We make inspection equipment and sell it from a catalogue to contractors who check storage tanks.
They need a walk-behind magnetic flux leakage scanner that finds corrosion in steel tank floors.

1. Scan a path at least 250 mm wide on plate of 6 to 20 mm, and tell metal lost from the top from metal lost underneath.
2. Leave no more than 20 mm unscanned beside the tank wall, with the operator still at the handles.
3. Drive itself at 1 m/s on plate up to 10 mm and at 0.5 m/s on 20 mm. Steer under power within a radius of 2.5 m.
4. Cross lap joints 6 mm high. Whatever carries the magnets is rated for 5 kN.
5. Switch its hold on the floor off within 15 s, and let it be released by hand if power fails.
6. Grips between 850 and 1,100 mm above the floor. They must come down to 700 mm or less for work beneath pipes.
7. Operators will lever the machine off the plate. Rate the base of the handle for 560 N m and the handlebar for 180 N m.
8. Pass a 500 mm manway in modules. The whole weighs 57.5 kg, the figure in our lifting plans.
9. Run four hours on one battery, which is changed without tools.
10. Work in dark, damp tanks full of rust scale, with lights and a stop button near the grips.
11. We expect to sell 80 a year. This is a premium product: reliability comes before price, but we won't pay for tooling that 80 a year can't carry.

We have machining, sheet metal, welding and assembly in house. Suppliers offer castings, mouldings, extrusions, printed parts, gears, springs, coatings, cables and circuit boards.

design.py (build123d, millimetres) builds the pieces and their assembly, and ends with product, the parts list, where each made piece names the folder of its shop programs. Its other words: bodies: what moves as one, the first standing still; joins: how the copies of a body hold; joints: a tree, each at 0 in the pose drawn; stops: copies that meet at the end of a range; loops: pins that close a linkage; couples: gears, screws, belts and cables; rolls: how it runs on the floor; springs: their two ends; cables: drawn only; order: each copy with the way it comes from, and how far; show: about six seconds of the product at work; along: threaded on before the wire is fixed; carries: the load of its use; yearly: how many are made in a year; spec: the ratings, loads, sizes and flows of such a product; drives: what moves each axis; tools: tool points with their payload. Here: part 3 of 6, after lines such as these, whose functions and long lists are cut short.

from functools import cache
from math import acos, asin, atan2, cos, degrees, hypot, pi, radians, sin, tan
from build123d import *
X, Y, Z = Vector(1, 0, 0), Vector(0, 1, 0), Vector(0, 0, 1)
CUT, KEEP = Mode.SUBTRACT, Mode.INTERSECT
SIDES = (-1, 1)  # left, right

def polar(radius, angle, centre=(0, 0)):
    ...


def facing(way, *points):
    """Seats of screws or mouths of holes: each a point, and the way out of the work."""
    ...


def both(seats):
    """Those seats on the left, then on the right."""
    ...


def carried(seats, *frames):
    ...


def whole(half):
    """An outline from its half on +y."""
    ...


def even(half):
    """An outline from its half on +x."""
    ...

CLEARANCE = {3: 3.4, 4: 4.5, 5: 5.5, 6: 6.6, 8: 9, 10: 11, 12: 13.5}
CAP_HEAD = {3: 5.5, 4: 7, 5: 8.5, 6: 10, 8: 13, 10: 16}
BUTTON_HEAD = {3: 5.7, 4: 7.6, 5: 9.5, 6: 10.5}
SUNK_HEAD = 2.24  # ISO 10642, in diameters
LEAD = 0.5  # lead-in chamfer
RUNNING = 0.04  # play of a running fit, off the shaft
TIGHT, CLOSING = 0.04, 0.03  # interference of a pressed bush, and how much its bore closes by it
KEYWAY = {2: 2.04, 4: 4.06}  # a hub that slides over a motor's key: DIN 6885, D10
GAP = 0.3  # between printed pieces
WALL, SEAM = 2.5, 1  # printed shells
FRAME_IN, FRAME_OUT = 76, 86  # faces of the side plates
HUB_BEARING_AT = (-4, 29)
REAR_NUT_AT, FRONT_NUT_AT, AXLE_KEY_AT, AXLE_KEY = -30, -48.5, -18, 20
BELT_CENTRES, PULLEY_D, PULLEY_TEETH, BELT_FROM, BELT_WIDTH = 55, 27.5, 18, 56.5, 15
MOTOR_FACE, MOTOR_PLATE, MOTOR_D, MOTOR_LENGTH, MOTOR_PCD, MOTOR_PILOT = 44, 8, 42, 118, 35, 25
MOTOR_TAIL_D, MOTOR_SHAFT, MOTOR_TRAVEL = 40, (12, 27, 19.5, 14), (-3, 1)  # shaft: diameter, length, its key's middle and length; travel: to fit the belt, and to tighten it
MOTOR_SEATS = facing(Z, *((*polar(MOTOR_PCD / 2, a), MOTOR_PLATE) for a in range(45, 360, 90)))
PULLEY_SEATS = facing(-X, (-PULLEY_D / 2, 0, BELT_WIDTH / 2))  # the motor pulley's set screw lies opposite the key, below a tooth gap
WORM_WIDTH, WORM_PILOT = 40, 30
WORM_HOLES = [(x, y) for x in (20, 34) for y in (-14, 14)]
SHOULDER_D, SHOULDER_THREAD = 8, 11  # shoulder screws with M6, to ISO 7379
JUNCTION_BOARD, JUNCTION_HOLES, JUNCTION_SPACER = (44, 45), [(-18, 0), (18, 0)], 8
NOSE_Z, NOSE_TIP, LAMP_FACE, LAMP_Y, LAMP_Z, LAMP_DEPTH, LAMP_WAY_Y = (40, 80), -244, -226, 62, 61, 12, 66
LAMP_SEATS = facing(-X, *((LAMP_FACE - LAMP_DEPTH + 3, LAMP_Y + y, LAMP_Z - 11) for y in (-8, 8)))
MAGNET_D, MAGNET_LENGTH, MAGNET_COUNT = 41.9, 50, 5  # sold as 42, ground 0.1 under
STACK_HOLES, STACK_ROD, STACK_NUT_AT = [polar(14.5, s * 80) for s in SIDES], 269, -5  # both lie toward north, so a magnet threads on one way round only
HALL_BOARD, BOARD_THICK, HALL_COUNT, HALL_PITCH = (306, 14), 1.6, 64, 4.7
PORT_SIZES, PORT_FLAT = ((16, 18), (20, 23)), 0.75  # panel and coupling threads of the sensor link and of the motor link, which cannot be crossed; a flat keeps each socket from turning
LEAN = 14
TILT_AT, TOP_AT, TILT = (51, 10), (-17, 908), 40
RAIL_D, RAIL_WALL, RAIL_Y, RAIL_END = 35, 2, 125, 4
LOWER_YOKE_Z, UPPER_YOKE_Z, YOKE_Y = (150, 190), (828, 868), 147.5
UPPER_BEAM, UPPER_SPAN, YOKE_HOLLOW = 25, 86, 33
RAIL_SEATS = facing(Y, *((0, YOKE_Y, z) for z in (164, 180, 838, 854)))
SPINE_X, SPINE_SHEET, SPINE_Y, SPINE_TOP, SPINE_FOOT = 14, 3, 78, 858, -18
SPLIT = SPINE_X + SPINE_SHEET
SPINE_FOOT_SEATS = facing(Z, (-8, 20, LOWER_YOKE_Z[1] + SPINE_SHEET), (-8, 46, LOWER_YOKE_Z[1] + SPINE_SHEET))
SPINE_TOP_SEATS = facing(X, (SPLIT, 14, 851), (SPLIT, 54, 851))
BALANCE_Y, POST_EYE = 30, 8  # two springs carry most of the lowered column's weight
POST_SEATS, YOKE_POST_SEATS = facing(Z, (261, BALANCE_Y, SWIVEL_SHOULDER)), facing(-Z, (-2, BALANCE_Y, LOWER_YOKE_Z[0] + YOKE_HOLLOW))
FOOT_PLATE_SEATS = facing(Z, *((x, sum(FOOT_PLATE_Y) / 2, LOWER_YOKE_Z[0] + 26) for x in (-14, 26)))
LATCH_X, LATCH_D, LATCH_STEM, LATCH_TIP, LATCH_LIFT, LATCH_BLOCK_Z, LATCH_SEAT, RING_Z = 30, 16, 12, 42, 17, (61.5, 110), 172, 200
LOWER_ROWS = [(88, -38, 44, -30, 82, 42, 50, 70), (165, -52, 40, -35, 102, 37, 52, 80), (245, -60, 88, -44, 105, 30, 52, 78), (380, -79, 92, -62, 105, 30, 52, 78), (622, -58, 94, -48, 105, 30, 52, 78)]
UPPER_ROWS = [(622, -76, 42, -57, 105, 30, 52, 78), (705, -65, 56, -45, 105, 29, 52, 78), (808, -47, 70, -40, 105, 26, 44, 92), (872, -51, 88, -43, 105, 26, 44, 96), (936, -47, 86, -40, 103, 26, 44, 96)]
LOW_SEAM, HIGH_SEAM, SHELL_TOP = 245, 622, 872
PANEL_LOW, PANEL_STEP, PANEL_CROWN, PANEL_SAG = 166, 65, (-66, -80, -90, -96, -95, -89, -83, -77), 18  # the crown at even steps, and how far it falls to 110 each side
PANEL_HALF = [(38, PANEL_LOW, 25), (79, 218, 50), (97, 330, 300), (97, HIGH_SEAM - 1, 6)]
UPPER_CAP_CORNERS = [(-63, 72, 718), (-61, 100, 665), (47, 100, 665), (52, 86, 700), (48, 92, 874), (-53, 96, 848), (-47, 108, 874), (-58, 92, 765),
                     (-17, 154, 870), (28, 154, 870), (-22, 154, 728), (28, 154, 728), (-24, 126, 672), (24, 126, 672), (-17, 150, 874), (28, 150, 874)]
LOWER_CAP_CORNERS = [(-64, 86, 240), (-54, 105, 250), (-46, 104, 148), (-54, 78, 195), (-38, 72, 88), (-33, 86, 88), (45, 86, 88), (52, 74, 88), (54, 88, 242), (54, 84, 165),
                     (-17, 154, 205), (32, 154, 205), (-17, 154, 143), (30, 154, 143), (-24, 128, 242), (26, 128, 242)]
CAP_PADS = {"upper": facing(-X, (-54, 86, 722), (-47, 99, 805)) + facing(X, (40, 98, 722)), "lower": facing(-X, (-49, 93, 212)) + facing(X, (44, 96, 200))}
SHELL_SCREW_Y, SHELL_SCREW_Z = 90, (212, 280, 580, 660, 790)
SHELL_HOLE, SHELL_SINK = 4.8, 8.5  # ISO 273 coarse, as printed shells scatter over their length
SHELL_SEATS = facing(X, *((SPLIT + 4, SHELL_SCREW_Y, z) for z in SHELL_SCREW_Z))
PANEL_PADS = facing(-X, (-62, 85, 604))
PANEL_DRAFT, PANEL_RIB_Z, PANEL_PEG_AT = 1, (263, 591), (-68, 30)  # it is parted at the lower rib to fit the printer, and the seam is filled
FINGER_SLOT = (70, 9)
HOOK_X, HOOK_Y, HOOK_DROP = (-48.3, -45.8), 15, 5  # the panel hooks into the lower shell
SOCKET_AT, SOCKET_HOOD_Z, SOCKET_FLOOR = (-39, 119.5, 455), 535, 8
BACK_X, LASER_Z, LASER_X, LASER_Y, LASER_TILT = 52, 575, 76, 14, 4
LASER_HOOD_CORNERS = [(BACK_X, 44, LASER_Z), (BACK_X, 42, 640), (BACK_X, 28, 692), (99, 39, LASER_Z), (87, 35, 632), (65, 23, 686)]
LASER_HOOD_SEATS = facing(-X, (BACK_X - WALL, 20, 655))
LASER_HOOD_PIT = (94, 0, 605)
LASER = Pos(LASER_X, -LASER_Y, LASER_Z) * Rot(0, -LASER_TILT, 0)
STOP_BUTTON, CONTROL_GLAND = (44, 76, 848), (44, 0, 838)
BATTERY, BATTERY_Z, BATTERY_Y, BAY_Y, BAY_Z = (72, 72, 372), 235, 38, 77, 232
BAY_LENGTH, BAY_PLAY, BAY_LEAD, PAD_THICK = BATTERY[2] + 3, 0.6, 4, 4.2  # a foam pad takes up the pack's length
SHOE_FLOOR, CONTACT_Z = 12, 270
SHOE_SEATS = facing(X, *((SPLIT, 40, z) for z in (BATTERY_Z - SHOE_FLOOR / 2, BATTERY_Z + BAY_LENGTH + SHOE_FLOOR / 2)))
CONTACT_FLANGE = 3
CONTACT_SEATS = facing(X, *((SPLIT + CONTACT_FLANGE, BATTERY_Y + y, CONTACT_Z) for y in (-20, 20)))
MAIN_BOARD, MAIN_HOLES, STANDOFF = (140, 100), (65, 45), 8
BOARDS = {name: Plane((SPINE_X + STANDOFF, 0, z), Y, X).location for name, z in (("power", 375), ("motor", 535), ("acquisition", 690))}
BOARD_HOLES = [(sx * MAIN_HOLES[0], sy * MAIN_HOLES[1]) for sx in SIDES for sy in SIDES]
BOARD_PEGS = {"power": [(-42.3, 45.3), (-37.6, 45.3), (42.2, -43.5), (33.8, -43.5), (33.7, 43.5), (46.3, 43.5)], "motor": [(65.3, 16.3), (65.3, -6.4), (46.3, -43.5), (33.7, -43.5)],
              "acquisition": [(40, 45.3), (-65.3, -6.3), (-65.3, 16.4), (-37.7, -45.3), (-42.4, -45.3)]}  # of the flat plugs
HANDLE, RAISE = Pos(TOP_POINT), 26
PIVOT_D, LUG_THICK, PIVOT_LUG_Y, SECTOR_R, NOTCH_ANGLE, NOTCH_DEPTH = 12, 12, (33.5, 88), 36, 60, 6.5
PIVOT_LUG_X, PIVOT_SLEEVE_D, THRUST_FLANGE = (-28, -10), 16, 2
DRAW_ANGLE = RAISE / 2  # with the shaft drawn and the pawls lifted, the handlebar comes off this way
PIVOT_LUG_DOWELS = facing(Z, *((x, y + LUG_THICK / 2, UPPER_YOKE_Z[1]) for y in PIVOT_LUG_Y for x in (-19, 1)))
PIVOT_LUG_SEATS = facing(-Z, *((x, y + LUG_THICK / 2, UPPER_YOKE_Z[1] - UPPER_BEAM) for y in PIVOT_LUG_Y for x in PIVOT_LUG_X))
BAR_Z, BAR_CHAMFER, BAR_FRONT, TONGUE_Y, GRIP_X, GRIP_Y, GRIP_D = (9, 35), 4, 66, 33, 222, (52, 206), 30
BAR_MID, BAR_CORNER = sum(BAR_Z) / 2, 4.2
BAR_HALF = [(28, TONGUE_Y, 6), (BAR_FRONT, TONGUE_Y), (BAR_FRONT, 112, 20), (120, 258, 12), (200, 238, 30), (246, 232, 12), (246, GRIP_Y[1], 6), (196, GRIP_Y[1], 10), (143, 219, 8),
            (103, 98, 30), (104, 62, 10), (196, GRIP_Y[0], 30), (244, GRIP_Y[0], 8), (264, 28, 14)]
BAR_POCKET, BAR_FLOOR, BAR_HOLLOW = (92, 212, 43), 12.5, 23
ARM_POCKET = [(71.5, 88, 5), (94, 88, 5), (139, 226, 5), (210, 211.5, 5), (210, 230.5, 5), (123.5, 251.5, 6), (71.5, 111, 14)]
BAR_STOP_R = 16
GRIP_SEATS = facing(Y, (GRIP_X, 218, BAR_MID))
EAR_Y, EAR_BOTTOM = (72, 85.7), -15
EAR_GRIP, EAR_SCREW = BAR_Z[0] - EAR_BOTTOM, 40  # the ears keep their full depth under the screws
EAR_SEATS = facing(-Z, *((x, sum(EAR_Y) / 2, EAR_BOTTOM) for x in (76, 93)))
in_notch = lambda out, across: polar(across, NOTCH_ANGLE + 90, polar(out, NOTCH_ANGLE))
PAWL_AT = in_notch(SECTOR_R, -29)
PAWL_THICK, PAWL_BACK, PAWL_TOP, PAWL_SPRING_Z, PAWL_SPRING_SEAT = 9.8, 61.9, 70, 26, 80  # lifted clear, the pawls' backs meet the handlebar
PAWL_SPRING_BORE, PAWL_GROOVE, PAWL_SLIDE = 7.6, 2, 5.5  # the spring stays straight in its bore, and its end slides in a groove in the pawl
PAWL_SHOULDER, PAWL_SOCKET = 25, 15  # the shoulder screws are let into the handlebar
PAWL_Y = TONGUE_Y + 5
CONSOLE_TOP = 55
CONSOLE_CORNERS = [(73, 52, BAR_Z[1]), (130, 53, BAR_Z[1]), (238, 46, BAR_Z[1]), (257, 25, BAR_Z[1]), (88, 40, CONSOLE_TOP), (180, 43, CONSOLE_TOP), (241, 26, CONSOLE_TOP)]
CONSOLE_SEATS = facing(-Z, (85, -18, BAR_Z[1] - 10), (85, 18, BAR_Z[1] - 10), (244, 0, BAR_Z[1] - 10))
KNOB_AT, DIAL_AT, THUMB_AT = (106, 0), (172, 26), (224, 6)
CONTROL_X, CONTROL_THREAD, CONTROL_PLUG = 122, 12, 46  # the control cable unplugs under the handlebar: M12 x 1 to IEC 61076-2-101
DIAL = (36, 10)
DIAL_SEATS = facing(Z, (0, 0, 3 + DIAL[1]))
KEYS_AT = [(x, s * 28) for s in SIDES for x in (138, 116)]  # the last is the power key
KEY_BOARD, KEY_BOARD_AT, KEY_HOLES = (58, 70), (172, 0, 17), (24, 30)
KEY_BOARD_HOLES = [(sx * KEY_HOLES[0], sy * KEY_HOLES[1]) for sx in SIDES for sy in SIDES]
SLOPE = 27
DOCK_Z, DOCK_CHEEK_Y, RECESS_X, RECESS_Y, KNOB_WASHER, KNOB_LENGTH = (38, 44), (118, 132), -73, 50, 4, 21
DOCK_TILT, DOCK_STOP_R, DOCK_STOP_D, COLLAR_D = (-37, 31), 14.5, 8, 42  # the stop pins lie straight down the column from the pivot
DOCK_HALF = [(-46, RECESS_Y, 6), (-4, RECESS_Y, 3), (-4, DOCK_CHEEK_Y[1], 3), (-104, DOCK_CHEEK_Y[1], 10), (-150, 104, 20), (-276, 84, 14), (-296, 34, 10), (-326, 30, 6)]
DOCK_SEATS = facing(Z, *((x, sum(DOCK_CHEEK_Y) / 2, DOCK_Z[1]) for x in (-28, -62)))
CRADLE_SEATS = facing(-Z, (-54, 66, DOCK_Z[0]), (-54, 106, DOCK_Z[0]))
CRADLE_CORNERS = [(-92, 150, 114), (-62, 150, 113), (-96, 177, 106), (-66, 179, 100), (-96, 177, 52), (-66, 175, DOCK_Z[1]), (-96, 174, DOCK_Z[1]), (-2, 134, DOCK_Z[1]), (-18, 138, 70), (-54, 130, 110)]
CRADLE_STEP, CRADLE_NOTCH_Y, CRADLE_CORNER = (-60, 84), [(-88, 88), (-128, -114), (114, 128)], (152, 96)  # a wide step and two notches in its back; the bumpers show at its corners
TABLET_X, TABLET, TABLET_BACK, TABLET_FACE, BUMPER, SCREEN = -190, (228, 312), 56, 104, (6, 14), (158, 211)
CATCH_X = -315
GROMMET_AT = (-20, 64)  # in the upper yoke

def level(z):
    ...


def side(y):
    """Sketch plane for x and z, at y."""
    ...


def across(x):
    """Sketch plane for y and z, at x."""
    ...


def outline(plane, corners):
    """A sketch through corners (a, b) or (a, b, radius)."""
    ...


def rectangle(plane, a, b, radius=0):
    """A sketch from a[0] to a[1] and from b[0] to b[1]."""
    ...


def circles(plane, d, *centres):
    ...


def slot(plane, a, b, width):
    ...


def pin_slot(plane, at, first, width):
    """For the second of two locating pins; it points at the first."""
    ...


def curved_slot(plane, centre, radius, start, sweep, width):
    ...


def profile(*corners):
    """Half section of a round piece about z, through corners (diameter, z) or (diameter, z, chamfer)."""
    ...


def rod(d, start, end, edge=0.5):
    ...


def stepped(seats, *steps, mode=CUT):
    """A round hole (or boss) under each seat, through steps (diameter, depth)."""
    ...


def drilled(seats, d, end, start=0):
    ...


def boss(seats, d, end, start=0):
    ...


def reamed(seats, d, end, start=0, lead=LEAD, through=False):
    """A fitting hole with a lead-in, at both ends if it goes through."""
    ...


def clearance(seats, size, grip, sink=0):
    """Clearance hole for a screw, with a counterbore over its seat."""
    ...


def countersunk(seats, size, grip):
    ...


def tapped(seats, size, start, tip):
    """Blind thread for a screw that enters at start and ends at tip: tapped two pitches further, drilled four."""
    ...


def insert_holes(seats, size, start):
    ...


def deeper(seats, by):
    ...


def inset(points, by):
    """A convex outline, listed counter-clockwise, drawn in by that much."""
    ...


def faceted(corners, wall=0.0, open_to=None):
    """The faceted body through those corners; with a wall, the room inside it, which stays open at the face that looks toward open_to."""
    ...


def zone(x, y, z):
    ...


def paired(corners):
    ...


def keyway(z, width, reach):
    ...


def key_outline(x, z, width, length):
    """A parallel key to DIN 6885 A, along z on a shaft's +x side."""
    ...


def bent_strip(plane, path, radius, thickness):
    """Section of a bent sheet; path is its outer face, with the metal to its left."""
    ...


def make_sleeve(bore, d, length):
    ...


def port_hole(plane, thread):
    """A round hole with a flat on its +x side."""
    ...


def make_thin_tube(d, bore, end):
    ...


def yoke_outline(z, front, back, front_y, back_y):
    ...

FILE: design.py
def rail_sockets(z, way, seats):
    depth = LOWER_YOKE_Z[1] - LOWER_YOKE_Z[0] - RAIL_END
    reamed(facing(way, *((0, s * RAIL_Y, z) for s in SIDES)), RAIL_D + 0.1, depth)
    countersunk(both(seats), 6, YOKE_Y - RAIL_Y)
    tapped(both(seats), 6, YOKE_Y - RAIL_Y, 50)


def make_lower_yoke():
    low, top = LOWER_YOKE_Z
    with BuildPart() as part:
        extrude(yoke_outline(low, -26, LATCH_X + 12, 100, 82), top - low)
        extrude(outline(level(low), whole([(16, 14, 4), (37, 14, 8), (37, 58, 8), (-21, 58, 8)])), YOKE_HOLLOW, mode=CUT)
        rail_sockets(top, Z, RAIL_SEATS[:2])
        clearance(both(FOOT_PLATE_SEATS), 8, 26, top - low - 26)
        stepped(facing(-Z, (LATCH_X, 0, low)), (18, 0), (18, LATCH_SEAT - low), (LATCH_STEM + 0.5, LATCH_SEAT - low), (LATCH_STEM + 0.5, top - low))
        drilled(both(YOKE_POST_SEATS), 8, top - low - YOKE_HOLLOW)
        drilled(both(SPINE_FOOT_SEATS), 5, SPINE_SHEET + top - low - YOKE_HOLLOW, SPINE_SHEET)
    return part.part


def make_upper_yoke():
    low, top = UPPER_YOKE_Z
    with BuildPart() as part:
        extrude(yoke_outline(low, -36, SPINE_X, 98, 94), top - low)
        extrude(rectangle(level(low), (-50, 50), (-UPPER_SPAN, UPPER_SPAN)), top - low - UPPER_BEAM, mode=CUT)
        for y in ((-27, 27), (52, 82), (-82, -52)):
            extrude(rectangle(level(low), (-31, -1), y, 8), YOKE_HOLLOW, mode=CUT)
        rail_sockets(low, -Z, RAIL_SEATS[2:])
        clearance(both(PIVOT_LUG_SEATS), 6, UPPER_BEAM, top - low - UPPER_BEAM)
        reamed(both(PIVOT_LUG_DOWELS), 5, 8, lead=0.3)
        tapped(both(SPINE_TOP_SEATS), 5, SPINE_SHEET, 12)
        drilled(facing(Z, (*GROMMET_AT, top)), 12, top - low - YOKE_HOLLOW)
    return part.part


def make_rail():
    low, top = LOWER_YOKE_Z[0] + RAIL_END, UPPER_YOKE_Z[1] - RAIL_END
    with BuildPart() as part:
        extrude(circles(level(low), RAIL_D, (0, 0)), top - low)
        drilled(facing(Z, (0, 0, top)), RAIL_D - 2 * RAIL_WALL, top - low)
        drilled(facing(Y, *((0, RAIL_D / 2, p.Z) for p, _ in RAIL_SEATS)), CLEARANCE[6], RAIL_D)
    return part.part


SPINE_EAR, SPINE_RADIUS, SPINE_FOOT_Y = SHELL_SCREW_Y + 8, 3, 58
SPINE_WINDOWS = [(300, 408), (432, 568), (657, 723), (755, 812)]
SPINE_HALF = [(SPINE_FOOT_Y, 200), (SPINE_EAR, 200, 3), (SPINE_EAR, 224, 3), (SPINE_Y, 232, 5),
              *(c for z in SHELL_SCREW_Z[1:] for c in ((SPINE_Y, z - 20, 5), (SPINE_EAR, z - 10, 3), (SPINE_EAR, z + 10, 3), (SPINE_Y, z + 20, 5))), (64, 826, 5), (64, SPINE_TOP, 4)]
STANDOFFS = carried(facing(Z, *((x, y, -STANDOFF) for x, y in BOARD_HOLES)), *BOARDS.values())
CONTACT = (30, 18)

def make_spine():
    low = LOWER_YOKE_Z[1]
    face = across(SPINE_X)
    with BuildPart() as part:
        extrude(bent_strip(side(-SPINE_FOOT_Y), [(SPINE_FOOT, low), (SPLIT, low), (SPLIT, 205)], SPINE_RADIUS, SPINE_SHEET), 2 * SPINE_FOOT_Y, dir=Y)
        extrude(outline(face, even(SPINE_HALF)), SPINE_SHEET)
        for z in SPINE_WINDOWS:
            extrude(rectangle(face, (-52, 52), z, 8), SPINE_SHEET, mode=CUT)
        extrude(rectangle(face, (BATTERY_Y - CONTACT[0] / 2 - GAP, BATTERY_Y + CONTACT[0] / 2 + GAP), (CONTACT_Z - CONTACT[1] / 2 - GAP, CONTACT_Z + CONTACT[1] / 2 + GAP)), SPINE_SHEET, mode=CUT)
        clearance(both(SPINE_FOOT_SEATS + SPINE_TOP_SEATS), 5, SPINE_SHEET)
        clearance(both(SHOE_SEATS), 4, SPINE_SHEET)
        drilled(both(deeper(SHELL_SEATS, 4)), SHELL_HOLE, SPINE_SHEET)
        drilled(CONTACT_SEATS, 3, CONTACT_FLANGE + SPINE_SHEET)
        drilled(STANDOFFS, 4.2, 0, -SPINE_SHEET)
    return part.part


def make_battery_shoe():
    """Takes the ends of both packs; z = 0 is its floor, which falls away at the mouth, as its walls do."""
    front, half, lead = -50, BATTERY_Y + BATTERY[0] / 2 + BAY_PLAY, -50 + 3 * BAY_LEAD
    inner = 2 * BATTERY_Y - half
    with BuildPart() as part:
        extrude(rectangle(level(-SHOE_FLOOR), (front, SPINE_X), (-half - 2.2, half + 2.2)), SHOE_FLOOR + 22)
        for s in SIDES:
            extrude(outline(level(0), [(a, s * b) for a, b in [(front, inner - 0.6), (lead, inner), (SPINE_X, inner), (SPINE_X, half), (lead, half), (front, half + 1)]]), 22, mode=CUT)
            extrude(outline(side(s * inner), [(front, 0), (front, -BAY_LEAD), (lead, 0)]), half - inner, dir=s * Y, mode=CUT)
            extrude(rectangle(level(-SHOE_FLOOR), (lead, 2), (s * 2, s * (half - 1))), SHOE_FLOOR - 3, mode=CUT)
        insert_holes(facing(X, *((SPINE_X, s * SHOE_SEATS[0][0].Y, -SHOE_FLOOR / 2) for s in SIDES)), 4, 0)
    return part.part


LUG_BASE, LUG_FACE = UPPER_YOKE_Z[1] - TOP_AT[1], side(-LUG_THICK / 2)
LUG_DOWEL_AT, LUG_SLOT_AT = ((p.X - TOP_AT[0], 0) for p, _ in PIVOT_LUG_DOWELS[:2])
LUG_SLOT, LUG_DOWEL_DEPTH = 5 + RUNNING, 8


def turned_by(angle, corners):
    """Corners (along, across, radius), seen from the top pivot at that angle."""
    return [(*polar(b, angle + 90, polar(a, angle)), r) for a, b, r in corners]


def lug_holes():
    tapped(facing(-Z, *((x - TOP_AT[0], 0, LUG_BASE) for x in PIVOT_LUG_X)), 6, 0, 10)
    reamed(facing(-Z, (*LUG_DOWEL_AT, LUG_BASE)), 5, LUG_DOWEL_DEPTH, lead=0.3)
    extrude(pin_slot(level(LUG_BASE), LUG_SLOT_AT, LUG_DOWEL_AT, LUG_SLOT), LUG_DOWEL_DEPTH, mode=CUT)


def make_pivot_lug():
    """About the top pivot, in the column's frame. Its notches take a pawl, and the handlebar's sleeve rests in its saddle until the shaft is in."""
    first, last = NOTCH_ANGLE + LEAN - 17, NOTCH_ANGLE + LEAN + RAISE + 16
    with BuildPart() as part:
        extrude(outline(LUG_FACE, [(-19, LUG_BASE), (24, LUG_BASE), (24, -4, 20), polar(SECTOR_R, first), polar(50, first + 15), polar(50, last - 15), polar(SECTOR_R, last), (-25, 20, 10), (-25, -18, 20)]), LUG_THICK, dir=Y)
        extrude(rectangle(LUG_FACE, (-60, 60), (20, 60)) - circles(LUG_FACE, 2 * SECTOR_R, (0, 0)), LUG_THICK, dir=Y, mode=CUT)
        for angle in (NOTCH_ANGLE + LEAN, NOTCH_ANGLE + LEAN + RAISE):
            corners = [(SECTOR_R - NOTCH_DEPTH - 1.5, -3, 2.1), (SECTOR_R + 5, -3, 1), (SECTOR_R + 5, 3, 1), (SECTOR_R - NOTCH_DEPTH - 1.5, 3, 2.1)]
            extrude(outline(LUG_FACE, turned_by(angle, corners)), LUG_THICK, dir=Y, mode=CUT)
        extrude(slot(LUG_FACE, (0, 0), polar(50, LEAN + DRAW_ANGLE), PIVOT_SLEEVE_D + 0.2), LUG_THICK, dir=Y, mode=CUT)
        lug_holes()
    return part.part


def make_outer_lug():
    """It bears the dock's bush and stop pin. The walls of its open notch stop the handlebar's pin."""
    half, floor = BAR_STOP_R * sin(radians(RAISE / 2)) + 3.05, BAR_STOP_R - 3.8
    with BuildPart() as part:
        extrude(outline(LUG_FACE, [(-19, LUG_BASE), (24, LUG_BASE), (24, 24, 16), (-19, 20, 18)]), LUG_THICK, dir=Y)
        extrude(outline(LUG_FACE, turned_by(LEAN + DRAW_ANGLE, [(floor, -half, 3.1), (50, -half, 1), (50, half, 1), (floor, half, 3.1)])), LUG_THICK, dir=Y, mode=CUT)
        reamed(facing(Y, (0, LUG_THICK / 2, 0)), PIVOT_SLEEVE_D, LUG_THICK, through=True)
        reamed(facing(Y, (0, LUG_THICK / 2, -DOCK_STOP_R)), DOCK_STOP_D, LUG_THICK, lead=0.3, through=True)
        lug_holes()
    return part.part


def make_dock_bush():
    """Pressed through the outer lug, whose inner face is z = 0. The dock turns on it, and so stays on when the shaft is drawn."""
    d, end = PIVOT_SLEEVE_D, DOCK_CHEEK_Y[1] - PIVOT_LUG_Y[1] - 0.5
    with BuildPart() as part:
        revolve(profile((PIVOT_D, -THRUST_FLANGE, LEAD), (20, -THRUST_FLANGE, 0.8), (20, 0), (d + TIGHT, 0), (d + TIGHT, LUG_THICK - 1), (d - RUNNING, LUG_THICK - 0.5), (d - RUNNING, end, LEAD), (PIVOT_D, end, LEAD)), Axis.Z)
    return part.part


def make_pivot_shaft():
    end = DOCK_CHEEK_Y[1] - 1
    half = [(PIVOT_D - RUNNING, end, 0.3), (7.8, end), (7.8, end + 3), (10, end + 3), (10, end + 16, 1), (0, end + 16)]
    with BuildPart() as part:
        revolve(profile(*half, *((c[0], -c[1], *c[2:]) for c in reversed(half))), Axis.Z)
    return part.part


PIVOT_SLEEVE_END = PIVOT_LUG_Y[1] - THRUST_FLANGE - 0.05


def make_pivot_sleeve():
    """Bonded in the handlebar's ears; it leads the shaft across, and carries the knobs' clamping force from lug to lug."""
    return make_thin_tube(PIVOT_SLEEVE_D - RUNNING, PIVOT_D, PIVOT_SLEEVE_END)


def make_friction_collar():
    """2 N m at the right knob, on its needle bearing, clamp with 2.3 kN; the two collars then hold 22 N m."""
    length = DOCK_CHEEK_Y[0] - PIVOT_LUG_Y[1] - LUG_THICK
    with BuildPart() as part:
        add(make_sleeve(PIVOT_SLEEVE_D + 0.2, COLLAR_D, length))
        drilled(facing(Z, (DOCK_STOP_R, 0, length)), DOCK_STOP_D + 0.2, length)
    return part.part


def make_dock_knob():
    with BuildPart() as part:
        revolve(profile((0, 0), (36, 0, 1), (36, KNOB_LENGTH, 2.5), (0, KNOB_LENGTH)), Axis.Z)
        tapped(facing(-Z, (0, 0, 0)), 10, 0, 11)
    return part.part


# ================================================================ Column shells


@cache
def column_body(upper, wall):
    sections = []
    for z, front, front_y, start, half, end, back, back_y in UPPER_ROWS if upper else LOWER_ROWS:
        sections.append(outline(level(z), inset(whole([(back, back_y), (end, half), (start, half), (front, front_y)]), wall)).face().outer_wire())
    return Solid.make_loft(sections, ruled=True)


FRONT, BACK, WIDE, TALL = (-150, SPLIT - GAP / 2), (SPLIT + GAP / 2, 150), (-200, 200), (0, 1000)


def shell(upper, x, y, z):
    """That zone of the column's skin, with the bosses of its screws."""
    seats = [(p, w) for p, w in both(SHELL_SEATS) if z[0] < p.Z < z[1] and y[0] < p.Y < y[1]]
    with BuildPart() as room:
        add(column_body(upper, WALL))
        for p, _ in seats:
            out = 1 if p.Y > 0 else -1
            start, depth = (SPLIT, 40) if x is BACK else (SPINE_X - 11, 11)
            extrude(slot(across(start), (p.Y, p.Z), (p.Y + out * 20, p.Z), 12.5 if x is BACK else 11), depth, mode=CUT)
    with BuildPart() as part:
        add(column_body(upper, 0))
        add(room.part, mode=CUT)
        add(zone((SPLIT if x is BACK else x[0], x[1]), y, z), mode=KEEP)
        if x is BACK:
            stepped(seats, (SHELL_SINK, -40), (SHELL_SINK, 0), (SHELL_HOLE, 0), (SHELL_HOLE, 4))
        else:
            insert_holes(seats, 4, SPLIT + 4 - SPINE_X)
    return part.part


def pads(seats):
    """Raised seats with inserts."""
    boss(seats, 10, 11)
    insert_holes(seats, 4, 0)


def cap_pads(which, way):
    return [(p, w) for p, w in CAP_PADS[which] if w == way]


def yoke_opening(z):
    for s in SIDES:
        extrude(rectangle(level(z[0] - GAP), (-37, 30), (s * 86, s * 130)), z[1] - z[0] + 2 * GAP, mode=CUT)


def make_lower_front_shell():
    with BuildPart() as part:
        add(shell(False, FRONT, WIDE, (0, LOW_SEAM - GAP / 2)))
        for s in SIDES:
            extrude(rectangle(level(LOWER_YOKE_Z[0] - GAP), (-27, 30), (s * 86, s * 130)), LOWER_YOKE_Z[1] - LOWER_YOKE_Z[0] + 2 * GAP, mode=CUT)
        extrude(rectangle(across(-100), (-BAY_Y, BAY_Y), (BAY_Z, 300)), 70, mode=CUT)
        extrude(rectangle(across(-100), (-HOOK_Y - 1, HOOK_Y + 1), (PANEL_LOW, PANEL_LOW + 11)), 70, mode=CUT)
        pads(both(cap_pads("lower", -X)))
    return part.part


def make_lower_rear_shell():
    with BuildPart() as part:
        add(shell(False, BACK, WIDE, (0, LOW_SEAM - GAP / 2)))
        for s in SIDES:
            extrude(rectangle(level(LOWER_YOKE_Z[0] - GAP), (0, 31), (s * 86, s * 130)), LOWER_YOKE_Z[1] - LOWER_YOKE_Z[0] + 2 * GAP, mode=CUT)
        extrude(slot(across(40), (0, RING_Z - 12), (0, RING_Z + LATCH_LIFT), 22), 20, mode=CUT)
        pads(both(cap_pads("lower", X)))
    return part.part


def socket_hood_corners():
    x, y, z = SOCKET_AT
    side_y = LOWER_ROWS[-1][4] - WALL
    return [(x - 17, side_y, z), (x + 17, side_y, z), (x - 13, side_y, SOCKET_HOOD_Z + 8), (x + 17, side_y, SOCKET_HOOD_Z + 8), (x - 17, y + 9, z), (x + 17, y + 9, z), (x - 10, y + 15, z), (x + 10, y + 15, z),
            (x - 10, y + 15, z + 22), (x + 10, y + 15, z + 22), (x - 5, side_y + 8, SOCKET_HOOD_Z), (x + 12, side_y + 8, SOCKET_HOOD_Z)]


def make_side_panel(thread):
    x, y, z = SOCKET_AT
    with BuildPart() as part:
        add(shell(False, FRONT, (BAY_Y, 200), (LOW_SEAM + GAP / 2, HIGH_SEAM - GAP / 2)))
        add(faceted(socket_hood_corners()))
        add(faceted(socket_hood_corners(), WALL, -Y) & zone(WIDE, WIDE, (z + SOCKET_FLOOR, 1000)), mode=CUT)
        extrude(port_hole(Plane((x, y, z), Y, Z), thread), SOCKET_FLOOR, dir=Z, mode=CUT)
        pads(PANEL_PADS)
    return part.part


def make_right_side_panel():
    return make_side_panel(PORT_SIZES[1][0])


def make_left_side_panel():
    with BuildPart() as part:
        add(make_side_panel(PORT_SIZES[0][0]))
        mirror(about=Plane.XZ, mode=Mode.REPLACE)
    return part.part


def make_middle_rear_shell():
    return shell(False, BACK, WIDE, (LOW_SEAM + GAP / 2, HIGH_SEAM - GAP / 2))


def make_upper_front_shell():
    with BuildPart() as part:
        add(shell(True, FRONT, WIDE, TALL))
        add(column_body(True, WALL / 2) & zone((-150, -46), WIDE, (HIGH_SEAM, HIGH_SEAM + WALL)))
        extrude(rectangle(level(SHELL_TOP), (-38, 50), WIDE), 100, mode=CUT)  # a visor stands up under the dock
        extrude(rectangle(across(-60), (-80, 80), (914, 926), 3), 30, mode=CUT)
        yoke_opening((UPPER_YOKE_Z[0], SHELL_TOP))
        pads(both(cap_pads("upper", -X)))
    return part.part


def make_upper_rear_shell():
    with BuildPart() as part:
        add(shell(True, BACK, WIDE, (0, SHELL_TOP)))
        add(column_body(True, WALL / 2) & zone((SPLIT, 150), WIDE, (SHELL_TOP - WALL, SHELL_TOP)))
        for s in SIDES:
            extrude(rectangle(level(UPPER_YOKE_Z[0] - GAP), (0, 24), (s * 95, s * 130)), UPPER_YOKE_Z[1] - UPPER_YOKE_Z[0] + 2 * GAP, mode=CUT)
        drilled(facing(X, STOP_BUTTON), 16.2, WALL + 1, -1)
        drilled(facing(X, CONTROL_GLAND), 12.2, WALL + 1, -1)
        drilled(facing(X, (BACK_X, 0, 638)), 16, WALL + 1)
        clearance(both(LASER_HOOD_SEATS), 4, WALL)
        pads(both(cap_pads("upper", X)))
    return part.part


def make_cap(corners, upper, which, rail_from):
    """A faceted guard over a rail's end; it slides on from the side."""
    seats = deeper(CAP_PADS[which], -4)
    with BuildPart() as room:
        add(faceted(corners, WALL))
        drilled(CAP_PADS[which], 13, 0, -30)
    with BuildPart() as part:
        add(faceted(corners))
        add(room.part, mode=CUT)
        add(column_body(upper, -GAP), mode=CUT)
        if upper:
            add(zone((-40, 26), (0, PIVOT_LUG_Y[1] + LUG_THICK + 2), (UPPER_YOKE_Z[1], 1000)), mode=CUT)
        extrude(slot(level(rail_from), (0, 80), (0, RAIL_Y), RAIL_D + 2 * GAP), 90, mode=CUT)
        for p, way in CAP_PADS[which]:
            extrude(slot(across(p.X), (p.Y, p.Z), (p.Y - 40, p.Z), 11), 20, dir=-way, mode=CUT)
        clearance(seats, 4, 4, 20)
    return part.part


def make_right_upper_cap():
    return make_cap(UPPER_CAP_CORNERS, True, "upper", 650)


def make_right_lower_cap():
    return make_cap(LOWER_CAP_CORNERS, False, "lower", 196)


def make_left_upper_cap():
    with BuildPart() as part:
        add(make_right_upper_cap())
        mirror(about=Plane.XZ, mode=Mode.REPLACE)
    return part.part


def make_left_lower_cap():
    with BuildPart() as part:
        add(make_right_lower_cap())
        mirror(about=Plane.XZ, mode=Mode.REPLACE)
    return part.part


def panel_body(wall):
    sections, half = [], 110
    for k, crown in enumerate([2 * PANEL_CROWN[0] - PANEL_CROWN[1], *PANEL_CROWN, 2 * PANEL_CROWN[-1] - PANEL_CROWN[-2]]):
        z, edge = PANEL_LOW + (k - 1) * PANEL_STEP, crown + wall + PANEL_SAG
        sections.append(Wire([Edge.make_three_point_arc((edge, -half, z), (crown + wall, 0, z), (edge, half, z)), Edge.make_line((edge, half, z), (-25, half, z)),
                              Edge.make_line((-25, half, z), (-25, -half, z)), Edge.make_line((-25, -half, z), (edge, -half, z))]))
    rim = even(PANEL_HALF)
    with BuildPart() as body:
        add(Solid.make_loft(sections))
        rims = [(x, wall + (-40 - x) * tan(radians(PANEL_DRAFT))) for x in (-40, -110)]
        loft([outline(across(x), [(*p, corner[2] - by) for p, corner in zip(inset(rim, by), rim)]) for x, by in rims], ruled=True, mode=KEEP)
    return body.part


PANEL_SEATS = deeper(PANEL_PADS, -3)


def hook_outline(z, start):
    with BuildPart() as hook:
        extrude(outline(level(z[0]), whole([(HOOK_X[1], HOOK_Y - 0.5), (-60, HOOK_Y)])), z[1] - z[0])
        add(zone((start, 0), WIDE, TALL), mode=KEEP)
    return hook.part


@cache
def whole_panel():
    pack_front, (seam, upper) = SPINE_X - BATTERY[1] - BAY_PLAY, PANEL_RIB_Z
    with BuildPart() as room:
        add(panel_body(WALL))
        stepped(both(PANEL_PADS), (14, 0), (15, -20))
    with BuildPart() as ribs:  # they keep the packs in
        for z, half in ((seam, WALL), (upper, WALL / 2)):
            extrude(rectangle(level(z - half), (-100, pack_front), (-60, 60)), 2 * half)
        add(panel_body(WALL / 2), mode=KEEP)
    with BuildPart() as part:
        add(panel_body(0))
        add(room.part, mode=CUT)
        add(column_body(False, -GAP) - hook_outline((PANEL_LOW, PANEL_LOW + 10), -60), mode=CUT)
        add(hook_outline((PANEL_LOW - HOOK_DROP, PANEL_LOW + 1), HOOK_X[0]))
        add(ribs.part)
        stepped(both(PANEL_SEATS), (10.5, -12), (10, 0), (CLEARANCE[4], 0), (CLEARANCE[4], 3), (11, 3), (11.2, 8))
        extrude(rectangle(across(-100), (-FINGER_SLOT[0] / 2, FINGER_SLOT[0] / 2), (HIGH_SEAM - FINGER_SLOT[1], HIGH_SEAM + 10), 4), 32, mode=CUT)
    return part.part


PANEL_PEGS = both(facing(-Z, (*PANEL_PEG_AT, PANEL_RIB_Z[0])))


def make_battery_panel():
    with BuildPart() as part:
        add(whole_panel())
        split(bisect_by=level(PANEL_RIB_Z[0]), keep=Keep.TOP)
        drilled(PANEL_PEGS[:1], 5 + GAP, WALL)
        extrude(pin_slot(level(PANEL_RIB_Z[0]), PANEL_PEG_AT, (PANEL_PEG_AT[0], -PANEL_PEG_AT[1]), 5 + GAP), WALL, mode=CUT)
    return part.part


def make_battery_panel_toe():
    with BuildPart() as part:
        add(whole_panel())
        split(bisect_by=level(PANEL_RIB_Z[0]), keep=Keep.BOTTOM)
        boss(PANEL_PEGS, 5, WALL)
    return part.part


def make_laser_hood():
    corners = paired(LASER_HOOD_CORNERS)
    with BuildPart() as room:
        add(faceted(corners, WALL, -X) & zone(WIDE, WIDE, (LASER_Z + 12, 1000)))
        drilled(both(LASER_HOOD_SEATS), 10, 40)
    with BuildPart() as part:
        add(faceted(corners))
        add(room.part, mode=CUT)
        insert_holes(both(LASER_HOOD_SEATS), 4, WALL)
        drilled(carried(facing(-Z, (0, 0, 0)), LASER), 12.2, 14, -2)
        drilled(facing(-Z, (LASER_X, LASER_Y, LASER_Z)), 16.2, 13)
        drilled(facing(X, LASER_HOOD_PIT), 4, 2.5)
    return part.part


# ================================================================ Handlebar


def make_handlebar():
    low, top = BAR_Z
    front, back, half = BAR_POCKET
    with BuildPart() as part:
        extrude(outline(level(low), whole(BAR_HALF)), top - low)
        extrude(circles(level(low), 2 * BAR_CORNER, *(polar(BAR_CORNER, s * 135, (BAR_FRONT, s * TONGUE_Y)) for s in SIDES)), top - low, mode=CUT)  # clears the corners for the pawls
        chamfer([e for face in (part.faces().sort_by(Axis.Z)[k] for k in (0, -1)) for e in face.edges()], BAR_CHAMFER)
        x, _, z = KEY_BOARD_AT
        ledge_x, ledge_y = x - KEY_HOLES[0] - 5, KEY_HOLES[1] - 4.5  # the board lies on two ledges
        extrude(outline(level(z), whole([(back + 24, 30, 6), (back, 30, 2), (back, half, 6), (front, half, 6)])), top - z, mode=CUT)
        extrude(outline(level(BAR_FLOOR), whole([(back + 24, ledge_y, 6), (ledge_x, ledge_y, 2), (ledge_x, half, 6), (front, half, 6)])), z - BAR_FLOOR, mode=CUT)
        extrude(rectangle(level(low), (52, 78), (-25, 25), 6), BAR_HOLLOW, mode=CUT)
        for s in SIDES:
            extrude(outline(level(low), [(a, s * b, r) for a, b, r in ARM_POCKET]), BAR_HOLLOW, mode=CUT)
            extrude(rectangle(level(low), (71.5, 98), (s * 46, s * EAR_Y[0]), 6), BAR_HOLLOW, mode=CUT)
        tapped(facing(Z, *((x + a, b, z) for a, b in KEY_BOARD_HOLES)), 3, 0, 4.4)
        extrude(port_hole(Plane((CONTROL_X, 0, low)), CONTROL_THREAD), BAR_FLOOR - low, dir=Z, mode=CUT)
        clearance(CONSOLE_SEATS, 4, 10, top - 10 - low)
        tapped(both(EAR_SEATS), 6, EAR_GRIP, EAR_SCREW)
        clearance(both(GRIP_SEATS), 8, GRIP_SEATS[0][0].Y - GRIP_Y[1], 20)
        tapped(both(GRIP_SEATS), 8, GRIP_SEATS[0][0].Y - GRIP_Y[0], 180)
        drilled(both(facing(Y, (PAWL_AT[0], TONGUE_Y, PAWL_AT[1]))), SHOULDER_D, PAWL_SOCKET)
        tapped(both(facing(Y, (PAWL_AT[0], TONGUE_Y, PAWL_AT[1]))), 6, PAWL_SOCKET, PAWL_SOCKET + SHOULDER_THREAD)
        drilled(both(facing(-X, (BAR_FRONT, PAWL_Y, PAWL_SPRING_Z))), PAWL_SPRING_BORE, PAWL_SPRING_SEAT - BAR_FRONT, -5)
    return part.part


def make_grip():
    length = GRIP_Y[1] - GRIP_Y[0] - 2 * 2
    with BuildPart() as part:
        extrude(circles(level(0), GRIP_D, (0, 0)), length)
        drilled(facing(Z, (0, 0, length)), GRIP_D - 4, length)
    return part.part


def make_grip_plug():
    with BuildPart() as part:
        revolve(profile((8.2, -8), (GRIP_D - 4.1, -8, LEAD), (GRIP_D - 4.1, 0), (GRIP_D, 0), (GRIP_D, 2, 1), (8.2, 2, LEAD)), Axis.Z)
    return part.part


def make_ear():
    thick, under = EAR_Y[1] - EAR_Y[0], BAR_Z[0]
    with BuildPart() as part:
        extrude(outline(side(-thick / 2), [(-15, EAR_BOTTOM, 14), (101, EAR_BOTTOM, 3), (101, under), (32, under, 20), (14, 15, 20), (-15, 15, 14)]), thick, dir=Y)
        reamed(facing(Y, (0, thick / 2, 0)), PIVOT_SLEEVE_D, thick, through=True)
        reamed(facing(Y, (BAR_STOP_R, thick / 2, 0)), 6, thick, lead=0.3, through=True)
        clearance([(Vector(p.X, 0, p.Z), w) for p, w in EAR_SEATS], 6, EAR_GRIP)
    return part.part


def make_pawl():
    x, z = PAWL_AT
    deep = SECTOR_R - NOTCH_DEPTH + 0.5
    corners = [in_notch(SECTOR_R + 1.5, 2.95), in_notch(SECTOR_R, 2.95), in_notch(deep, 2.3), in_notch(deep, -2.95), (*in_notch(SECTOR_R + 2.6, -2.95), 2.1), (x - 8, z + 4, 10), (x - 7, z - 9, 7), (PAWL_BACK, z - 9, 10),
               (PAWL_BACK, PAWL_TOP + 5, 4.5), (PAWL_BACK - 10, PAWL_TOP + 5, 4.5), (PAWL_BACK - 10, 50, 10), (22, 40, 4)]
    with BuildPart() as part:
        extrude(outline(side(-PAWL_THICK / 2), corners), PAWL_THICK, dir=Y)
        reamed(facing(Y, (x, PAWL_THICK / 2, z)), SHOULDER_D, PAWL_THICK, lead=0.3)
        clearance(facing(Y, (PAWL_BACK - 5, PAWL_THICK / 2, PAWL_TOP)), 4, PAWL_THICK)
        extrude(slot(across(PAWL_BACK), (0, PAWL_SPRING_Z), (0, PAWL_SPRING_Z + PAWL_SLIDE), PAWL_SPRING_BORE), -PAWL_GROOVE, mode=CUT)
    return part.part


def make_release_bar():
    half = PAWL_Y - PAWL_THICK / 2
    with BuildPart() as part:
        revolve(rod(10, -half, half), Axis.Z)
        tapped([(Vector(0, 0, s * half), s * Z) for s in SIDES], 4, 0, 7)
    return part.part


def make_console():
    corners = paired(CONSOLE_CORNERS)
    on_top = lambda *points: facing(Z, *((x, y, CONSOLE_TOP) for x, y in points))
    with BuildPart() as room:
        add(faceted(corners, WALL, -Z))
        drilled(CONSOLE_SEATS, 10, 40)
    with BuildPart() as part:
        add(faceted(corners))
        add(room.part, mode=CUT)
        insert_holes(CONSOLE_SEATS, 4, 10)
        drilled(on_top(KNOB_AT, DIAL_AT), 9.2, WALL)
        drilled(on_top(*KEYS_AT), 12.1, WALL)
        drilled(on_top(THUMB_AT), 16.1, WALL)
    return part.part


def make_knob(d, height):
    with BuildPart() as part:
        revolve(rod(d, 3, 3 + height, 1), Axis.Z)
        reamed(facing(-Z, (0, 0, 3)), 6, 8, lead=0.3)
        drilled(facing(X, (d / 2, 0, 7)), 4, d / 2)
    return part.part


def make_steering_knob():
    return make_knob(28, 20)


def make_speed_dial():
    with BuildPart() as part:
        add(make_knob(*DIAL))
        clearance(DIAL_SEATS, 3, 2)
    return part.part


# ================================================================ Dock


def make_dock_plate():
    low, top = DOCK_Z
    with BuildPart() as part:
        extrude(outline(level(low), whole(DOCK_HALF)), top - low)
        extrude(outline(level(low), whole([(-152, 76, 10), (-256, 58, 10)])), top - low, mode=CUT)
        extrude(rectangle(level(low), (-136, -72), (-84, 84), 10), top - low, mode=CUT)
        countersunk(both(DOCK_SEATS), 6, top - low)
        clearance(both(CRADLE_SEATS), 4, top - low)
        clearance(facing(-Z, (CATCH_X, 0, low)), 6, top - low)
    return part.part


def make_dock_cheek():
    """The stop pin runs in its slot."""
    thick, top = DOCK_CHEEK_Y[1] - DOCK_CHEEK_Y[0], DOCK_Z[0]
    with BuildPart() as part:
        extrude(outline(side(-thick / 2), [(-92, top), (-92, top - 7, 3), (-22, -22, 20), (31, -22, 20), (10, top - 12, 20), (-4, top)]), thick, dir=Y)
        reamed(facing(Y, (0, thick / 2, 0)), PIVOT_SLEEVE_D, thick, through=True)
        extrude(curved_slot(side(-thick / 2), (0, 0), DOCK_STOP_R, SLOPE - LEAN - 90 + DOCK_TILT[0], DOCK_TILT[1] - DOCK_TILT[0], DOCK_STOP_D + 0.1), 7, dir=Y, mode=CUT)
        extrude(outline(side(-thick / 2), [(-72, top - 15, 4.2), (-24, -12, 4.2), (-14, top - 15, 4.2)]), 10, dir=Y, mode=CUT)
        tapped([(Vector(p.X, 0, p.Z), w) for p, w in DOCK_SEATS], 6, DOCK_Z[1] - top, 16)
    return part.part


def make_left_dock_cheek():
    with BuildPart() as part:
        add(make_dock_cheek())
        mirror(about=Plane.XZ, mode=Mode.REPLACE)
    return part.part


def make_cradle():
    corners, low = paired(CRADLE_CORNERS), DOCK_Z[1]
    end, half = TABLET_X + TABLET[0] / 2 + BUMPER[0] + GAP, TABLET[1] / 2 + BUMPER[1] + GAP
    pocket = lambda more: zone((-200, end + more), (-half - more, half + more), (0, TABLET_FACE + 4 + GAP + more))
    recess = lambda more: zone((RECESS_X - more, 50), (-RECESS_Y - more, RECESS_Y + more), (0, 200))
    notches = lambda more: [zone((CRADLE_STEP[0] - more, 50), (a - more, b + more), (CRADLE_STEP[1] - more, 200)) for a, b in CRADLE_NOTCH_Y]
    with BuildPart() as room:
        add(faceted(corners, 3, -Z) & zone((-200, 50), (-160, 160), (0, 200)))
        add([pocket(3), recess(3), *notches(3), zone((-200, 50), (-RECESS_Y - 3, RECESS_Y + 3), (0, 200))], mode=CUT)
        for p, _ in both(CRADLE_SEATS):
            extrude(slot(level(low), (p.X, p.Y), (p.X - 20, p.Y), 11), 12, mode=CUT)
    with BuildPart() as part:
        add(faceted(corners))
        add([room.part, pocket(0) - zone((end - BUMPER[0], 0), (-RECESS_Y - 3, RECESS_Y + 3), (0, 200)), recess(0), *notches(0)], mode=CUT)
        for s in SIDES:
            extrude(rectangle(level(CRADLE_CORNER[1]), (-200, end), (s * CRADLE_CORNER[0], s * 200)), 30, mode=CUT)
        insert_holes(both(CRADLE_SEATS), 4, low - DOCK_Z[0])
    return part.part


def make_catch():
    edge, low = TABLET_X - TABLET[0] / 2 - GAP, DOCK_Z[1]
    with BuildPart() as part:
        extrude(outline(side(-28), [(edge, low), (edge, TABLET_FACE), (edge + 9, TABLET_FACE), (edge + 9, TABLET_FACE + 4, 1), (edge - 8, TABLET_FACE + 7, 3), (edge - 21, low + 22, 5), (edge - 21, low)]), 56, dir=Y)
        drilled(facing(-Z, (CATCH_X, 0, low)), 7, 12)
    return part.part


# ================================================================ Boards, bare


def make_board(size, holes=(), pegs=()):
    with BuildPart() as part:
        extrude(rectangle(level(0), (-size[0] / 2, size[0] / 2), (-size[1] / 2, size[1] / 2)), BOARD_THICK)
        for places, d in ((holes, 3.2), (pegs, 3)):
            if places:
                drilled(facing(Z, *((x, y, BOARD_THICK) for x, y in places)), d, BOARD_THICK)
    return part.part

def make_power_board():
    return make_board(MAIN_BOARD, BOARD_HOLES, BOARD_PEGS["power"])


def make_motor_board():
    return make_board(MAIN_BOARD, BOARD_HOLES, BOARD_PEGS["motor"])


def make_acquisition_board():
    return make_board(MAIN_BOARD, BOARD_HOLES, BOARD_PEGS["acquisition"])


def make_key_board():
    return make_board(KEY_BOARD, KEY_BOARD_HOLES)


def make_sensor_junction_board():
    return make_board(JUNCTION_BOARD, JUNCTION_HOLES)


def make_motor_junction_board():
    return make_board(JUNCTION_BOARD, JUNCTION_HOLES)


def make_hall_board():
    return make_board(HALL_BOARD)


# ================================================================ Bought parts


def hexagon(z, flats):
    return outline(level(z), [polar(flats / 2 / cos(radians(30)), a) for a in range(0, 360, 60)])


def make_round(*corners):
    with BuildPart() as part:
        revolve(profile(*corners), Axis.Z)
    return part.part


@cache
def make_screw(standard, size, length):
    """ISO4762 cap, ISO7380 button, ISO10642 countersunk or ISO4026 set screw."""
    shank = [(0, -length), (size, -length, 0.1 * size)]
    head, top, key = {"ISO4762": lambda: ([(size, 0), (CAP_HEAD[size], 0), (CAP_HEAD[size], size, 0.1 * size)], size, 0.8 * size),
                      "ISO7380": lambda: ([(size, 0), (BUTTON_HEAD[size], 0), (BUTTON_HEAD[size], 0.08 * size), (0.85 * BUTTON_HEAD[size], 0.3 * size), (0.85 * size, 0.55 * size)], 0.55 * size, 0.62 * size),
                      "ISO10642": lambda: ([(size, (1 - SUNK_HEAD) * size / 2), (SUNK_HEAD * size, 0)], 0, 0.62 * size),
                      "ISO4026": lambda: ([(size, 0)], 0, 0.5 * size)}[standard]()
    with BuildPart() as part:
        revolve(profile(*shank, *head, (0, top)), Axis.Z)
        extrude(hexagon(top, key), -0.42 * size, mode=CUT)
    return part.part


def make_shoulder_screw(length):
    """ISO 7379, 8 with M6; z = 0 is its shoulder."""
    with BuildPart() as part:
        revolve(profile((0, -SHOULDER_THREAD), (6, -SHOULDER_THREAD, 0.6), (6, 0), (SHOULDER_D - RUNNING, 0), (SHOULDER_D - RUNNING, length), (13, length), (13, length + 5.5, LEAD), (0, length + 5.5)), Axis.Z)
        extrude(hexagon(length + 5.5, 4), -3, mode=CUT)
    return part.part


def make_thumb_screw(size, length, head):
    return make_round((0, -length), (size, -length, 0.4), (size, 0), (2 * size, 0), (2 * size, 6), (head, 6), (head, 6 + size, 0.6), (0, 6 + size))


def make_dowel(d, length):
    return make_round((0, 0), (d, 0, d / 10), (d, length, d / 10), (0, length))


def make_ring(bore, d, start, end):
    return make_round((bore, start), (d, start), (d, end), (bore, end))


def make_nut(bore, flats, height):
    with BuildPart() as part:
        extrude(hexagon(0, flats), height)
        drilled(facing(Z, (0, 0, height)), bore, height)
    return part.part


def make_lock_nut():
    with BuildPart() as part:
        add(make_nut(8, 13, 6.8))
        revolve(profile((8, 6.8), (12.2, 6.8), (10.4, 9.2), (8, 9.2)), Axis.Z)
    return part.part


def make_inner_ring(bearing, outside):
    return make_round((bearing[0], 0, 0.3), (outside, 0), (outside, bearing[2]), (bearing[0], bearing[2], 0.3))


def make_outer_ring(bearing, inside):
    return make_round((inside, 0), (bearing[1], 0, 0.3), (bearing[1], bearing[2], 0.3), (inside, bearing[2]))


def make_key(x, z, width, length):
    with BuildPart() as part:
        extrude(key_outline(x, z, width, length), width, dir=X)
    return part.part


def make_motor_shaft(d, length, key_at, key_length):
    width, depth, proud = {8: (2, 1.2, 0.8), 12: (4, 2.5, 1.5)}[d]  # DIN 6885
    with BuildPart() as part:
        revolve(rod(d, -14, length), Axis.Z)
        extrude(key_outline(d / 2 - depth, key_at, width - RUNNING, key_length), depth + proud, dir=X)
    return part.part


def make_drive_motor():
    with BuildPart() as part:
        revolve(profile((0, -MOTOR_LENGTH), (MOTOR_TAIL_D, -MOTOR_LENGTH, 2), (MOTOR_TAIL_D, -48), (MOTOR_D, -48, LEAD), (MOTOR_D, 0, LEAD), (MOTOR_PILOT, 0), (MOTOR_PILOT, 2),
                        (MOTOR_SHAFT[0] + 0.06, 2), (MOTOR_SHAFT[0] + 0.06, -14.1), (0, -14.1)), Axis.Z)
        drilled(MOTOR_SEATS, 4, MOTOR_PLATE + 9, MOTOR_PLATE)
    return part.part


def make_pulley(section, key, reach):
    """z = 0 is the belt's inner edge. Each pulley has one flange, on opposite sides, so the wheel's slides into the belt end on."""
    with BuildPart() as part:
        revolve(profile(*section), Axis.Z)
        extrude(circles(level(max(z for d, z in section if d == PULLEY_D)), 3, *(polar(PULLEY_D / 2 - 0.6, k * 360 / PULLEY_TEETH) for k in range(PULLEY_TEETH))),
                min(z for d, z in section if d == PULLEY_D) - max(z for d, z in section if d == PULLEY_D), mode=CUT)
        extrude(keyway(-2, key, reach), 2 * BELT_WIDTH, mode=CUT)
    return part.part


def make_wheel_pulley():
    start, edge, end = FRAME_OUT + REAR_NUT_AT - BELT_FROM, BELT_WIDTH + 0.3, FRAME_OUT + HUB_BEARING_AT[0] - BELT_FROM
    return make_pulley([(10, start), (PULLEY_D, start), (PULLEY_D, edge), (32, edge), (32, edge + 1.2), (20, edge + 1.2), (20, end), (10, end)], 3, 6.4)


def make_motor_pulley():
    """It slides over the key, and its set screw holds it along the shaft."""
    with BuildPart() as part:
        add(make_pulley([(MOTOR_SHAFT[0], -1.5), (32, -1.5), (32, -0.3), (PULLEY_D, -0.3), (PULLEY_D, BELT_WIDTH), (MOTOR_SHAFT[0], BELT_WIDTH)], KEYWAY[4], 7.8))
        drilled(PULLEY_SEATS, 4, PULLEY_D / 2)
    return part.part


def make_belt():
    with BuildPart() as part:
        extrude(slot(level(-BELT_WIDTH / 2), (0, 0), (BELT_CENTRES, 0), PULLEY_D + 3.6), BELT_WIDTH)
        extrude(slot(level(-BELT_WIDTH / 2), (0, 0), (BELT_CENTRES, 0), PULLEY_D), BELT_WIDTH, mode=CUT)
    return part.part


def make_worm_motor(box, depth, end, shaft, pilot=0):
    with BuildPart() as part:
        extrude(rectangle(level(-depth), box, (-WORM_WIDTH / 2, WORM_WIDTH / 2), 4), depth)
        extrude(circles(across(box[1]), depth - 3, (0, -depth / 2)), end - box[1])
        if pilot:
            extrude(circles(level(0), pilot - RUNNING, (0, 0)), 2)
        drilled(facing(Z, (0, 0, 0)), shaft[0] + 0.06, 14.1, -2)
        drilled(facing(Z, *((x, y, 0) for x, y in WORM_HOLES)), 4, 10)
    return part.part


def make_magnet():
    with BuildPart() as part:
        revolve(rod(MAGNET_D, 0, MAGNET_LENGTH), Axis.Z)
        drilled(facing(Z, *((x, y, MAGNET_LENGTH) for x, y in STACK_HOLES)), 3.2, MAGNET_LENGTH)
    return part.part


def make_spring_post():
    with BuildPart() as part:
        revolve(profile((0, -6), (8, -6, 0.6), (8, 0), (12, 0), (12, 2), (10, 3), (10, POST_EYE + 5, 1), (0, POST_EYE + 5)), Axis.Z)
        for s in SIDES:
            extrude(rectangle(level(3), (-6, 6), sorted((s * 3, s * 6))), POST_EYE + 2, mode=CUT)
        drilled(facing(Y, (0, 5, POST_EYE)), 5, 10)
    return part.part


def make_sensor_case(d, depth, bore, ear):
    """A hollow-shaft encoder or potentiometer, standing on z = 0, with two ears."""
    with BuildPart() as part:
        extrude(slot(level(0), (-21, 0), (21, 0), 8), ear)
        extrude(circles(level(0), d, (0, 0)), depth)
        drilled(facing(Z, (0, 0, depth)), bore, depth)
        clearance(facing(Z, (-21, 0, ear), (21, 0, ear)), 3, ear)
    return part.part


def make_headlight():
    with BuildPart() as part:
        extrude(rectangle(across(0), (-13, 13), (-16, 16), 3), -LAMP_DEPTH)
        extrude(rectangle(across(3 - LAMP_DEPTH), (-14, 14), (-17, -7.5)), -3, mode=CUT)
        clearance([(p - Vector(LAMP_FACE, LAMP_Y, LAMP_Z), w) for p, w in LAMP_SEATS], 3, LAMP_DEPTH - 3)
    return part.part


def make_lens():
    with BuildPart() as part:
        extrude(rectangle(across(-LAMP_DEPTH), (-11, 11), (-5, 14), 4), -3)
        fillet(part.faces().sort_by(Axis.X)[0].edges(), 2)
    return part.part


def make_socket(thread, coupling):
    with BuildPart() as part:
        revolve(profile((0, -12), (thread, -12, LEAD), (thread, 0), (coupling + 4, 0), (coupling + 4, 3), (coupling, 3), (coupling, 12, LEAD), (0, 12)), Axis.Z)
        extrude(rectangle(level(0), (thread / 2 - PORT_FLAT, thread), (-thread, thread)), -12, mode=CUT)
    return part.part


def make_plug(coupling):
    return make_round((0, 12), (coupling, 12), (coupling, 4), (coupling + 4, 4, LEAD), (coupling + 4, 20, 1), (19, 20), (19, 34), (0, 34))


def make_control_plug():
    return make_round((0, 12), (CONTROL_THREAD, 12), (CONTROL_THREAD, 4), (15, 4, LEAD), (15, 16, 1), (13, 16), (13, 36), (8, CONTROL_PLUG), (0, CONTROL_PLUG))


def make_boot(cable_d):
    return make_round((0, 34), (20, 34), (20, 46), (cable_d + 8, 52), (cable_d + 4, 74), (0, 74))


PLUNGER_LIFT = 7


def make_plunger_body():
    with BuildPart() as part:
        revolve(profile((0, -12.5), (12, -12.5, LEAD), (12, 16), (0, 16)), Axis.Z)
        extrude(hexagon(0, 14), 5)
        stepped(facing(Z, (0, 0, 16)), (6.06, 0), (6.06, 14), (8.6, 14), (8.6, 17 + PLUNGER_LIFT), (6.06, 17 + PLUNGER_LIFT), (6.06, 29))
    return part.part
